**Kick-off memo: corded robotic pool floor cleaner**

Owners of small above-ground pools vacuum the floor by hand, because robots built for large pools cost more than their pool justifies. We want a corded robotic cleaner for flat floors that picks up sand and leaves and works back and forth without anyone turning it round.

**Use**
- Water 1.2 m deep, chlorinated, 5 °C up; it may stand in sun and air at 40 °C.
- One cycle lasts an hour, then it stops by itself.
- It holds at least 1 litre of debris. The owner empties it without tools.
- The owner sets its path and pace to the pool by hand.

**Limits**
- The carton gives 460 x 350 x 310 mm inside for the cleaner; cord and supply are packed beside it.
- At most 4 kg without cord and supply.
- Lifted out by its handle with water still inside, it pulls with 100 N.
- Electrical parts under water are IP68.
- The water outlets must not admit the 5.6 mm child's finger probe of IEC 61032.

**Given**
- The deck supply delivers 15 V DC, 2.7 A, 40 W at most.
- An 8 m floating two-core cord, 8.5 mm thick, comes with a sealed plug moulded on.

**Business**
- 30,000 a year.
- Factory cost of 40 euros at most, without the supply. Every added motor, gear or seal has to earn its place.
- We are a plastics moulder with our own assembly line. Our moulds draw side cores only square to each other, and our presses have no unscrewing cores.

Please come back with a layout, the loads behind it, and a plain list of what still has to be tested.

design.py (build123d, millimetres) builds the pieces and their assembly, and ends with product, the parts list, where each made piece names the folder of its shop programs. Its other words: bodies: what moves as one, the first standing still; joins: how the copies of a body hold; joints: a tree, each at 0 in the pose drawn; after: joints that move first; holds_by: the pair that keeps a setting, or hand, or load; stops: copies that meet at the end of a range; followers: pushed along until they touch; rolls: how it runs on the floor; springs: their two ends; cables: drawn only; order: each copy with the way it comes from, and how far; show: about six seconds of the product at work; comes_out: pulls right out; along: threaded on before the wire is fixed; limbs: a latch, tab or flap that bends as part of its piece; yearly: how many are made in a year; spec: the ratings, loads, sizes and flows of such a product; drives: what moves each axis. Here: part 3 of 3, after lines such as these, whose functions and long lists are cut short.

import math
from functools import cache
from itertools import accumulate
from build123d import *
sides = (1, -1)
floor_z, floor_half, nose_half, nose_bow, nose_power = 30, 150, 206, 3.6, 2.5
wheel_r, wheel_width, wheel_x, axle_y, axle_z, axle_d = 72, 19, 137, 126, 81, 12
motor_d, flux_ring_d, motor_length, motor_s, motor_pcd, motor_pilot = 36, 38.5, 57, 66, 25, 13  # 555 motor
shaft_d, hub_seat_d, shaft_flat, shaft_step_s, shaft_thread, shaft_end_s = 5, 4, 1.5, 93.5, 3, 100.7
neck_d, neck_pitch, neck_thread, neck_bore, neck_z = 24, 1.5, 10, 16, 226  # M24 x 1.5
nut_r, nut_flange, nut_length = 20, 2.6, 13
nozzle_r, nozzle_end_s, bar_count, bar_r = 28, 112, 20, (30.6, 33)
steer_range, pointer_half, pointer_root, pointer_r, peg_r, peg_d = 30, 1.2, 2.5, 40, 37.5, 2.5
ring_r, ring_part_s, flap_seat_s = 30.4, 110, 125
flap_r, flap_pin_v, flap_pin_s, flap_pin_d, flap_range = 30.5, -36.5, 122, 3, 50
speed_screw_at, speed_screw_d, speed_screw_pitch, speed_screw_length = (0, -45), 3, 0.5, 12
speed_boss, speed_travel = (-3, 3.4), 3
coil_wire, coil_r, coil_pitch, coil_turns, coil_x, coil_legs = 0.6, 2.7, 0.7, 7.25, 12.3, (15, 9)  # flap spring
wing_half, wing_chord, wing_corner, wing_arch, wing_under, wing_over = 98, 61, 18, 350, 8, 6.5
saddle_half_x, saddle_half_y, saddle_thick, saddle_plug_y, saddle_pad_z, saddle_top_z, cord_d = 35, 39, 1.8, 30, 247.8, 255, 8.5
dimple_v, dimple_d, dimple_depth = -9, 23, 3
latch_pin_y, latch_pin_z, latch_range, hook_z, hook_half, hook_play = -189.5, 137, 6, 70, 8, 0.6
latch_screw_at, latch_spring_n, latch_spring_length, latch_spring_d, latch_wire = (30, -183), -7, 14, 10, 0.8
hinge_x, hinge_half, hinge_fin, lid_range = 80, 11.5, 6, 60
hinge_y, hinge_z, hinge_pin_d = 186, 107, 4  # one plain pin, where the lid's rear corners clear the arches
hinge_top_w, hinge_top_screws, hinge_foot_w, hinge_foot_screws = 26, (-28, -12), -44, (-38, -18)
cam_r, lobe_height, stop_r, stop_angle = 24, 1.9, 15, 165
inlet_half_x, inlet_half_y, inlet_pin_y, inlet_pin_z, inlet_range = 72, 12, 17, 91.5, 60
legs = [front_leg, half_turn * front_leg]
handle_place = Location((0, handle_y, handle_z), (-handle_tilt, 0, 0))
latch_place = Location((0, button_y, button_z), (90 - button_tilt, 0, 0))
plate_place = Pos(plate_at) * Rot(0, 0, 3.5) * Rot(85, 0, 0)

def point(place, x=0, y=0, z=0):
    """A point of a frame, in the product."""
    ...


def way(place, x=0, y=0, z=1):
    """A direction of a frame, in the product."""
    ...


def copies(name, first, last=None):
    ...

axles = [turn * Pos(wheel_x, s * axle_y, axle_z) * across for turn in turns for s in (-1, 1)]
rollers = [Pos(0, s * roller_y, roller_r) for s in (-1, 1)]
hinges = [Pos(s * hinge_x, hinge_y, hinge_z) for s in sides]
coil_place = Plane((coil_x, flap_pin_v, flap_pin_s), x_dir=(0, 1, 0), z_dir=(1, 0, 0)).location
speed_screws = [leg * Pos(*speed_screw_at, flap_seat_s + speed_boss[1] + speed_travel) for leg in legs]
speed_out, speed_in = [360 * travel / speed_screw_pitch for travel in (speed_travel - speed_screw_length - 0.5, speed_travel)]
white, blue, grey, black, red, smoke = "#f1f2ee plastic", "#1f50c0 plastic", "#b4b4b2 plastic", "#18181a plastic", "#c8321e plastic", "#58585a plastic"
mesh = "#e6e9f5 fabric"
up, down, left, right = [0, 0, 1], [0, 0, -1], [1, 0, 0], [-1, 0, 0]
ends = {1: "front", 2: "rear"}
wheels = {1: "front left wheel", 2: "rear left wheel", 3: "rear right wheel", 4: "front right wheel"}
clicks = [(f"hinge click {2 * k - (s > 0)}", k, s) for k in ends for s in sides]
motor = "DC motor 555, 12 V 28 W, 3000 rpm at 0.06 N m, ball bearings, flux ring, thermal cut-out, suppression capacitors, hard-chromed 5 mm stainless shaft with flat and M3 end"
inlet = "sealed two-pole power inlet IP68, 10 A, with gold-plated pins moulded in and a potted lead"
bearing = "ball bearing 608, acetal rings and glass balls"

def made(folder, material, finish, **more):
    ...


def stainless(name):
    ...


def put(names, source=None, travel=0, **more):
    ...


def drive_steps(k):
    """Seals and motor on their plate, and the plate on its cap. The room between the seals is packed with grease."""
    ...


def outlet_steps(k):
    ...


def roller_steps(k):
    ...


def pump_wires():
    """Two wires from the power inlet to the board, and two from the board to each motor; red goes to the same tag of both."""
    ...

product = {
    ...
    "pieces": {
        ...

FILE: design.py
        "Axle pin": made("axle_pin", "acetal (POM)", black),
        "Roller tube": made("roller_tube", "PVC", "#2f8f4e plastic"),
        "Roller shaft": made("roller_shaft", "stainless steel 316", "stainless steel"),
        "Roller end": made("roller_end", "ASA", black),
        "Roller carrier": made("roller_carrier", "acetal (POM)", red),
        "Drain flap": made("drain_flap", "PP", white, flexible=True),
        "Retaining tab": made("retaining_tab", "acetal (POM)", red),
        "Bag frame": made("bag_frame", "ASA", black),
        "Filter bag": made("filter_bag", "fabric", mesh),
        "Bag panel": made("bag_panel", "fabric", mesh),
        "Bag elastic": {"bought": "braided elastic 4 x 1, chlorine-proof, a loop of 300", "material": "TPU", "finish": "white fabric", "grams": 2},
        "Inlet flap": made("inlet_flap", "ASA", white),
        "Inlet flap rod": made("inlet_rod", "stainless steel 316", "stainless steel"),
        "Latch keeper": made("latch_keeper", "acetal (POM)", grey),
        "Latch": made("latch", "acetal (POM)", grey),
        "Latch bracket": made("latch_bracket", "acetal (POM)", white),
        "Latch spring": made("latch_spring", "stainless steel 304", "stainless steel"),
        "Name plate": made("name_plate", "ASA", grey),
        "Hinge arm": made("hinge_arm", "acetal (POM)", black),
        "Hinge foot": made("hinge_foot", "acetal (POM)", black),
        "Handle": made("handle", "ASA", blue),
        "Handle cap": made("handle_cap", "ASA", blue),
        "Cord saddle": made("saddle", "ASA", "#c6cac4 plastic"),
        "Saddle plug": made("saddle_plug", "acetal (POM)", "#c6cac4 plastic"),
        "Pump housing": made("pump_housing", "ABS", smoke, threads=[{"male": True, "d": neck_d, "pitch": neck_pitch, "from": [0, 0, neck_z], "to": [0, 0, neck_z - neck_thread]}]),
        "Pump bottom": made("pump_bottom", "ABS", smoke),
        "End cap": made("end_cap", "ABS", smoke),
        "Motor plate": made("motor_plate", "brass CW617N", "black paint"),
        "Impeller": made("impeller", "PP-GF30", black),
        "Control board": made("board", "FR4", "green"),  # the timer chip's program is not part of this design
        "Cord nut": made("cord_nut", "PP-GF30", black, threads=[{"male": False, "d": neck_d, "pitch": neck_pitch, "from": [0, 0, -nut_length], "to": [0, 0, -2.5]}]),
        "Outlet duct": made("duct", "ASA", blue),
        "Outlet ring": made("outlet_ring", "acetal (POM)", blue),
        "Outlet flap": made("outlet_flap", "ASA", blue, threads=[{"male": False, "d": speed_screw_d, "pitch": speed_screw_pitch, "from": [*speed_screw_at, speed_boss[1]], "to": [*speed_screw_at, speed_boss[0]]}]),
        "Flap spring": made("flap_spring", "stainless spring steel 301", "stainless steel"),
        "Motor stator": {"bought": motor, "material": "steel", "finish": "zinc steel", "grams": 155,
                         "threads": [{"male": False, "d": 3, "pitch": 0.5, "from": [0, s * motor_pcd / 2, 0], "to": [0, s * motor_pcd / 2, -4.5]} for s in sides]},
        "Motor rotor": {"bought": motor, "material": "stainless steel 316", "finish": "stainless steel", "grams": 100,  # only its shaft is stainless
                        "threads": [{"male": True, "d": shaft_thread, "pitch": 0.5, "from": [0, 0, shaft_end_s - motor_s], "to": [0, 0, shaft_step_s - motor_s]}]},
        "Shaft seal": {"bought": "radial lip seal 5 x 12 x 4, FKM with stainless spring", "material": "rubber FKM", "finish": "black rubber", "grams": 0.8},
        "Cap O-ring": {"bought": "ORING 42x2", "material": "rubber EPDM"},
        "Plug O-ring": {"bought": "ORING 14x1.5", "material": "rubber EPDM"},
        "Friction O-ring": {"bought": "ORING 54x1.5", "material": "rubber EPDM"},  # 50 Shore A, squeezed 11%: the ring turns at 0.2 to 0.4 N m
        "Roller bearing outer ring": {"bought": bearing, "material": "acetal (POM)", "finish": white, "grams": 2.5},
        "Roller bearing inner ring": {"bought": bearing, "material": "acetal (POM)", "finish": white, "grams": 0.7},
        "Sweeper brush": {"bought": "strip brush 212 x 3.5, PP back with two eyes, nylon tufts 27.5 long", "material": "PP", "finish": black, "grams": 7},
        "Power inlet": {"bought": inlet, "material": "ABS", "finish": black, "grams": 2},
        "Contact pin": {"bought": inlet, "material": "brass", "finish": "brass", "grams": 0.6},
        **{f"{use} {half}": {"bought": f"Molex Nano-Fit {number}, {ways} ways, 6.5 A, keyed and latching", "material": "PA6", "finish": black, "grams": 0.2 * ways}
           for use, ways in (("Supply", 3), ("Motor", 2)) for half, number in (("socket", "header 105309"), ("plug", "receptacle 105307"))},
        "Cord plug": {"bought": "sealed two-pole socket IP68, 10 A, moulded on the floating cord", "material": "PVC", "finish": "#c6cac4 plastic", "grams": 12},
        "Speed screw": {"bought": "slotted knurled screw M3 x 12 with nylon locking patch, blackened", "material": "stainless steel 316", "finish": "blackened steel", "grams": 1.2,
                        "threads": [{"male": True, "d": speed_screw_d, "pitch": speed_screw_pitch, "from": [0, 0, 0], "to": [0, 0, -speed_screw_length]}]},
        "Pivot pin": {**stainless("grooved pin ISO 8745 3 x 28"), "grams": 1.6},
        "Hinge pin": {**stainless("centre-grooved pin ISO 8742 4 x 24"), "grams": 2.4},
        "Impeller nut": stainless("ISO10511 M3"),
        "Motor screw": {**stainless("self-sealing pan-head screw M3 x 6, with an O-ring in its head"), "grams": 0.7,
                        "threads": [{"male": True, "d": 3, "pitch": 0.5, "from": [0, 0, 0], "to": [0, 0, -6]}]},
        "Short screw": stainless("TAPPING 2.9x9.5"),
        "Long screw": stainless("TAPPING 2.9x13"),
        "Shell screw": stainless("TAPPING 3.5x13"),
        "Pump screw": stainless("TAPPING 3.5x32"),
    },
    "bodies": {
        "chassis": ["Chassis-1"],
        "lid": ["Lid-1", "Handle-1", "Handle cap-1", "Name plate-1", "Cord saddle-1", "Latch bracket-1", "Latch spring-1", "Pivot pin-3", "Pump housing-1", "Pump bottom-1", "Control board-1", "Cord plug-1", "Plug O-ring-1", "Cord nut-1",
                "Power inlet-1", "Supply socket-1", "Supply plug-1",
                *[f"{name}-{k}" for k in ends for name in ("Saddle plug", "Hinge arm", "End cap", "Cap O-ring", "Motor plate", "Motor stator", "Motor socket", "Motor plug", "Contact pin", "Outlet duct", "Friction O-ring", "Pump screw")],
                *copies("Shaft seal", 1, 4), *copies("Motor screw", 1, 4), *copies("Short screw", 1, 8), *copies("Short screw", 13, 14), *copies("Short screw", 16, 17), *copies("Long screw", 1, 6), *copies("Shell screw", 1, 8)],
        "latch": ["Latch-1"],
        "inlet flap": ["Inlet flap-1"],
        **{name: [f"Wheel-{k}"] for k, name in wheels.items()},
        **{f"{end} roller": [f"Roller tube-{k}", *copies("Roller end", 2 * k - 1, 2 * k), *copies("Roller bearing outer ring", 2 * k - 1, 2 * k)] for k, end in ends.items()},
        **{f"{end} impeller": [f"Motor rotor-{k}", f"Impeller-{k}", f"Impeller nut-{k}"] for k, end in ends.items()},
        **{f"{end} outlet": [f"Outlet ring-{k}", f"Pivot pin-{k}", f"Flap spring-{k}"] for k, end in ends.items()},
        **{f"{end} flap": [f"Outlet flap-{k}"] for k, end in ends.items()},
        **{f"{end} speed screw": [f"Speed screw-{k}"] for k, end in ends.items()},
    },

    "joins": [
        ["Handle cap-1", "Handle-1", "weld"], ["Name plate-1", "Lid-1", "snap"], ["Pivot pin-3", "Latch bracket-1", "press"],
        ["Inlet flap rod-1", "Bag frame-1", "press"],
        ["Bag elastic-1", "Filter bag-1", "sew"], ["Filter bag-1", "Bag frame-1", "snap"],  # the hem is stretched over the bead and draws in under it
        ["Pump bottom-1", "Pump housing-1", "glue"], ["Power inlet-1", "Pump housing-1", "glue"], ["Supply socket-1", "Control board-1", "solder"], ["Supply plug-1", "Supply socket-1", "snap"],
        *[join for k in ends for join in (
            [f"End cap-{k}", "Pump housing-1", "glue"], [f"End cap-{k}", "Pump bottom-1", "glue"],  # ABS cement fills the grooves of seam and caps in one go; the pump is then tested at 0.3 bar
            [f"Motor socket-{k}", "Control board-1", "solder"], [f"Motor plug-{k}", f"Motor socket-{k}", "snap"], [f"Bag panel-{k}", "Filter bag-1", "sew"], [f"Bag panel-{k}", "Bag elastic-1", "sew"],
            [f"Saddle plug-{k}", "Lid-1", "snap"], [f"Pivot pin-{k}", f"Outlet ring-{k}", "press"], [f"Outlet ring-{k}", f"Outlet duct-{k}", "snap"])],
        *[join for k in wheels for join in (
            [f"Axle pin-{k}", "Chassis-1", "snap"], [f"Retaining tab-{k}", "Chassis-1", "snap"], [f"Roller carrier-{k}", "Chassis-1", "snap"], ["Bag frame-1", f"Retaining tab-{k}", "snap"],
            [f"Roller carrier-{k}", f"Roller shaft-{(k + 1) // 2}", "press"], [f"Roller end-{k}", f"Roller tube-{(k + 1) // 2}", "glue"], [f"Roller bearing outer ring-{k}", f"Roller end-{k}", "press"],
            [f"Roller bearing inner ring-{k}", f"Roller shaft-{(k + 1) // 2}", "press"],  # a push fit, shut in by the carrier
            [f"Hinge pin-{k}", f"Hinge foot-{(k + 1) // 2}", "press"], [f"Shaft seal-{k}", f"Motor plate-{(k + 1) // 2}", "press"])],
        *[[f"Motor screw-{k}", f"Motor stator-{(k + 1) // 2}", "glue"] for k in range(1, 5)],  # thread locker
    ],
    "joints": [
        {"name": "lid", "type": "hinge", "on": "chassis", "moves": "lid", "at": [0, hinge_y, hinge_z], "axis": right, "range": [0, lid_range], "after": {"latch": latch_range},
         "holds_by": ["hinge click 1", "Hinge arm-1"]},
        {"name": "latch", "type": "hinge", "on": "lid", "moves": "latch", "at": [0, latch_pin_y, latch_pin_z], "axis": left, "range": [0, latch_range]},
        {"name": "inlet flap", "type": "hinge", "on": "chassis", "moves": "inlet flap", "at": [0, inlet_pin_y, inlet_pin_z], "axis": right, "range": [0, inlet_range], "holds_by": "load"},
        *[{"name": name, "type": "hinge", "on": "chassis", "moves": name, "at": point(axles[k - 1]), "axis": left} for k, name in wheels.items()],
        *[joint for k, end in ends.items() for joint in (
            {"name": f"{end} roller", "type": "hinge", "on": "chassis", "moves": f"{end} roller", "at": point(rollers[k - 1]), "axis": left},
            {"name": f"{end} impeller", "type": "hinge", "on": "lid", "moves": f"{end} impeller", "at": point(legs[k - 1], z=motor_s), "axis": way(legs[k - 1], z=-1)},
            {"name": f"{end} outlet", "type": "hinge", "on": "lid", "moves": f"{end} outlet", "at": point(legs[k - 1], z=ring_part_s), "axis": way(legs[k - 1]), "range": [-steer_range, steer_range],
             "holds_by": [f"Friction O-ring-{k}", f"Outlet ring-{k}"]},
            {"name": f"{end} flap", "type": "hinge", "on": f"{end} outlet", "moves": f"{end} flap", "at": point(legs[k - 1], 0, flap_pin_v, flap_pin_s), "axis": way(legs[k - 1], 1, 0, 0), "range": [0, flap_range]},
            {"name": f"{end} speed screw", "type": "screw", "on": f"{end} flap", "moves": f"{end} speed screw", "at": point(speed_screws[k - 1]), "axis": way(legs[k - 1], z=-1),
             "pitch": speed_screw_pitch, "range": [speed_out, speed_in], "comes_out": True})],
    ],
    "limbs": [{"name": name, "of": f"Hinge foot-{k}", "box": [[min(s * 4, s * 15), -32, hinge_foot_w + 5], [max(s * 4, s * 15), -cam_r + 0.5, 3]],
               "at": point(hinges[k - 1], s * 9.5, -28.6, hinge_foot_w + 5), "axis": left, "range": [0, 2.7]} for name, k, s in clicks],
    "followers": [{"joint": name, "between": [name, f"Hinge arm-{k}"], "toward": -1} for name, k, _ in clicks],
    "stops": [
        {"joint": "lid", "at": 0, "between": ["Lid-1", "Chassis-1"]}, {"joint": "lid", "at": lid_range, "between": ["Hinge arm-1", "Hinge pin-2"]},
        *[{"joint": "latch", "at": at, "between": ["Latch-1", "Latch bracket-1"]} for at in (0, latch_range)],
        *[{"joint": "inlet flap", "at": at, "between": ["Inlet flap-1", "Bag frame-1"]} for at in (0, inlet_range)],
        *[stop for k, end in ends.items() for stop in (
            *[{"joint": f"{end} outlet", "at": s * steer_range, "between": [f"Outlet ring-{k}", f"Outlet duct-{k}"]} for s in sides],
            {"joint": f"{end} flap", "at": 0, "between": [f"Outlet flap-{k}", f"Outlet ring-{k}"]},
            {"joint": f"{end} flap", "at": flap_range, "between": [f"Speed screw-{k}", f"Outlet ring-{k}"]},
            {"joint": f"{end} speed screw", "at": speed_in, "between": [f"Speed screw-{k}", f"Outlet flap-{k}"]})],
    ],
    "springs": [
        {"copy": "Latch spring-1", "from": ["lid", point(latch_place, 0, dimple_v, latch_spring_n - latch_spring_length)], "to": ["latch", point(latch_place, 0, dimple_v, latch_spring_n)]},
        *[{"copy": f"Flap spring-{k}", "from": [f"{end} outlet", point(legs[k - 1] * coil_place, coil_r, -coil_legs[0], 0)],
           "to": [f"{end} flap", point(legs[k - 1] * coil_place, -coil_legs[1], coil_r, -coil_turns * coil_pitch)]} for k, end in ends.items()],
    ],
    "drives": [{"joint": f"{end} impeller", "by": [f"Motor stator-{k}", f"Motor rotor-{k}"], "rated": 0.06, "peak": 0.1, "speed": 18000} for k, end in ends.items()],
    "rolls": {"along": [0, -1, 0], "wheels": [[f"{end} roller", f"Roller end-{2 * k - 1}", f"Roller end-{2 * k}"] for k, end in ends.items()]},
    # 15 V, 2.7 A from the supply on the deck: floating cord, cord plug, power inlet, three-way socket J1 of the control board, 4 A fuse.
    # 15 V motor rail: one low-side MOSFET a motor, through the two-way sockets J2 (front) and J3 (rear). One motor runs at a time and starts on a ramp.
    #   At 0.06 N m it takes 2.3 A at 12 V, pulsed at 84%: 1.95 A of the supply. Its peak of 0.1 N m is 3.75 A, held there at 65% or less: 2.45 A of the supply.
    # 5 V, 10 mA from the board's regulator: the timer chip. It reads the motor's current at a shunt, holds it to that peak, and stops the cleaner
    #   after a second over 2.9 A (jammed) or under 0.8 A (dry), or when its own sensor reads 75 C. Pulling the plug is the only stop by hand.
    "cables": [
        {"d": cord_d, "finish": "#cfd0c6 plastic", "through": [["lid", [0, 0, neck_z + 18], up], ["lid", [0, 0, saddle_top_z + 4], up], ["lid", [0, 13, 290], [0, 0.6, 0.8]]]},  # 8 m long; cut short
        *pump_wires(),  # each is 150 mm long, so that all are plugged from above in the open lower shell; drawn short
    ],
    "order": [
        *drive_steps(1), *drive_steps(2), outlet_steps(1), outlet_steps(2), roller_steps(1), roller_steps(2),
        {"group": "plug", "steps": [put("Cord plug-1"), put("Plug O-ring-1", down, 20)]},
        {"group": "upper shell", "steps": [put("Pump housing-1"), put(["Power inlet-1", *copies("Contact pin", 1, 2)], up, 40)]},
        {"group": "pump", "steps": [put("Pump bottom-1"), put("Control board-1", up, 50), put(["Supply socket-1", *copies("Motor socket", 1, 2)], up, 50), put(copies("Short screw", 16, 17), up, 50),
                                    put(["Supply plug-1", *copies("Motor plug", 1, 2)], up, 50), put("@upper shell", up, 30), put("@drive 1", way(legs[0]), 65), put("@drive 2", way(legs[1]), 65),
                                    put("@plug", up, 30), put("Cord nut-1", up, 40)]},  # the cord is led through nut, lid and saddle before its far end gets its plug
        {"group": "handle", "steps": [put("Handle-1"), put("Handle cap-1", way(handle_place), 25)]},
        {"group": "latch", "steps": [put("Latch bracket-1"), put("Latch spring-1", way(latch_place), 25), put("Latch-1", way(latch_place), 35), put("Pivot pin-3", left, 55)]},
        {"group": "bag", "steps": [put("Filter bag-1"), put("Bag panel-1", [0, -1, 0], 100), put("Bag panel-2", [0, 1, 0], 100), put("Bag elastic-1", down, 10)]},
        {"group": "filter", "steps": [put("Bag frame-1"), put("Inlet flap-1", up, 40), put("Inlet flap rod-1", left, 180), put("@bag", up, 15)]},
        {"group": "chassis", "steps": [
            put("Chassis-1"), put("Latch keeper-1", up, 130), put("Short screw-15", up, 130), put(copies("Retaining tab", 1, 4), up, 100),
            put(copies("Drain flap", 1, 2), down, 20), put(copies("Short screw", 9, 12), down, 30), put("Sweeper brush-1", down, 20), put(copies("Long screw", 7, 8), down, 45),
            put("@roller 1", down, 90), put("@roller 2", down, 90),
            put(copies("Wheel", 1, 2), left, 15), put(copies("Wheel", 3, 4), right, 15), put(copies("Axle pin", 1, 2), left, 55), put(copies("Axle pin", 3, 4), right, 55), put("@filter", up, 100)]},
        put("Lid-1"), put("Name plate-1", way(plate_place), 20),
        put("@latch", path=[way(latch_place, z=-9), [0, 0, -80]]), put(copies("Short screw", 13, 14), down, 80),
        put(copies("Hinge arm", 1, 2), down, 70), put(copies("Shell screw", 5, 8), down, 90), put(copies("Hinge foot", 1, 2), down, 70),
        put(copies("Hinge pin", 1, 2), path=[[-28, 0, 0], [0, 0, -80]]), put(copies("Hinge pin", 3, 4), path=[[28, 0, 0], [0, 0, -80]]),
        put("@pump", down, 190), put(copies("Pump screw", 1, 2), up, 70),
        *[step for k in ends for step in (put(f"Outlet duct-{k}", way(legs[k - 1]), 150), put(copies("Long screw", 3 * k - 2, 3 * k), way(legs[k - 1]), 150),
                                          put(f"Friction O-ring-{k}", way(legs[k - 1]), 120), put(f"@outlet {k}", way(legs[k - 1]), 130))],
        put("@handle", way(handle_place), 50), put(copies("Shell screw", 1, 4), way(handle_place, z=-1), 170), put("Cord saddle-1", up, 60), put(copies("Saddle plug", 1, 2), up, 50),
        put("@chassis", down, 160), put(copies("Shell screw", 9, 12), down, 85),
    ],
    "show": [
        {"move": {"front outlet": 25}, "seconds": 0.5},
        {"move": {"rear impeller": 720, "rear flap": flap_range, "inlet flap": inlet_range}, "seconds": 0.4},
        {"move": {"rear impeller": 3240, "roll": 260, **dict.fromkeys(wheels.values(), round(math.degrees(260 / wheel_r)))}, "seconds": 1.4, "steady": True},
        {"move": {"rear flap": 0, "front impeller": 720, "front flap": flap_range}, "seconds": 0.4},
        {"move": {"front impeller": 3240, "roll": 0, **dict.fromkeys(wheels.values(), 0)}, "seconds": 1.4, "steady": True},
        {"move": {"front flap": 0, "inlet flap": 0}, "seconds": 0.3},
        {"move": {"latch": latch_range}, "seconds": 0.3},
        {"move": {"lid": lid_range}, "seconds": 1.3},
    ],
    "spec": {
        "grams": 3300,
        "volts": 15, "watts": 40, "ip": 68, "depth_m": 1.2, "ambient": 40,  # IP68 holds for the pump and its plug; the shell floods
        "loads": [{"on": "Handle-1", "newtons": 100, "way": up, "at": point(handle_place, z=-wing_under)}],  # lifted out with water in it
        "flows": [{"of": "water", "bar": 0.05, "in": [0, 5, floor_z + 10], "out": point(legs[k - 1], 0, 9, nozzle_end_s + 8), "open": {"inlet flap": inlet_range, f"{end} flap": flap_range}, "bore": 6} for k, end in ends.items()],
    },
}
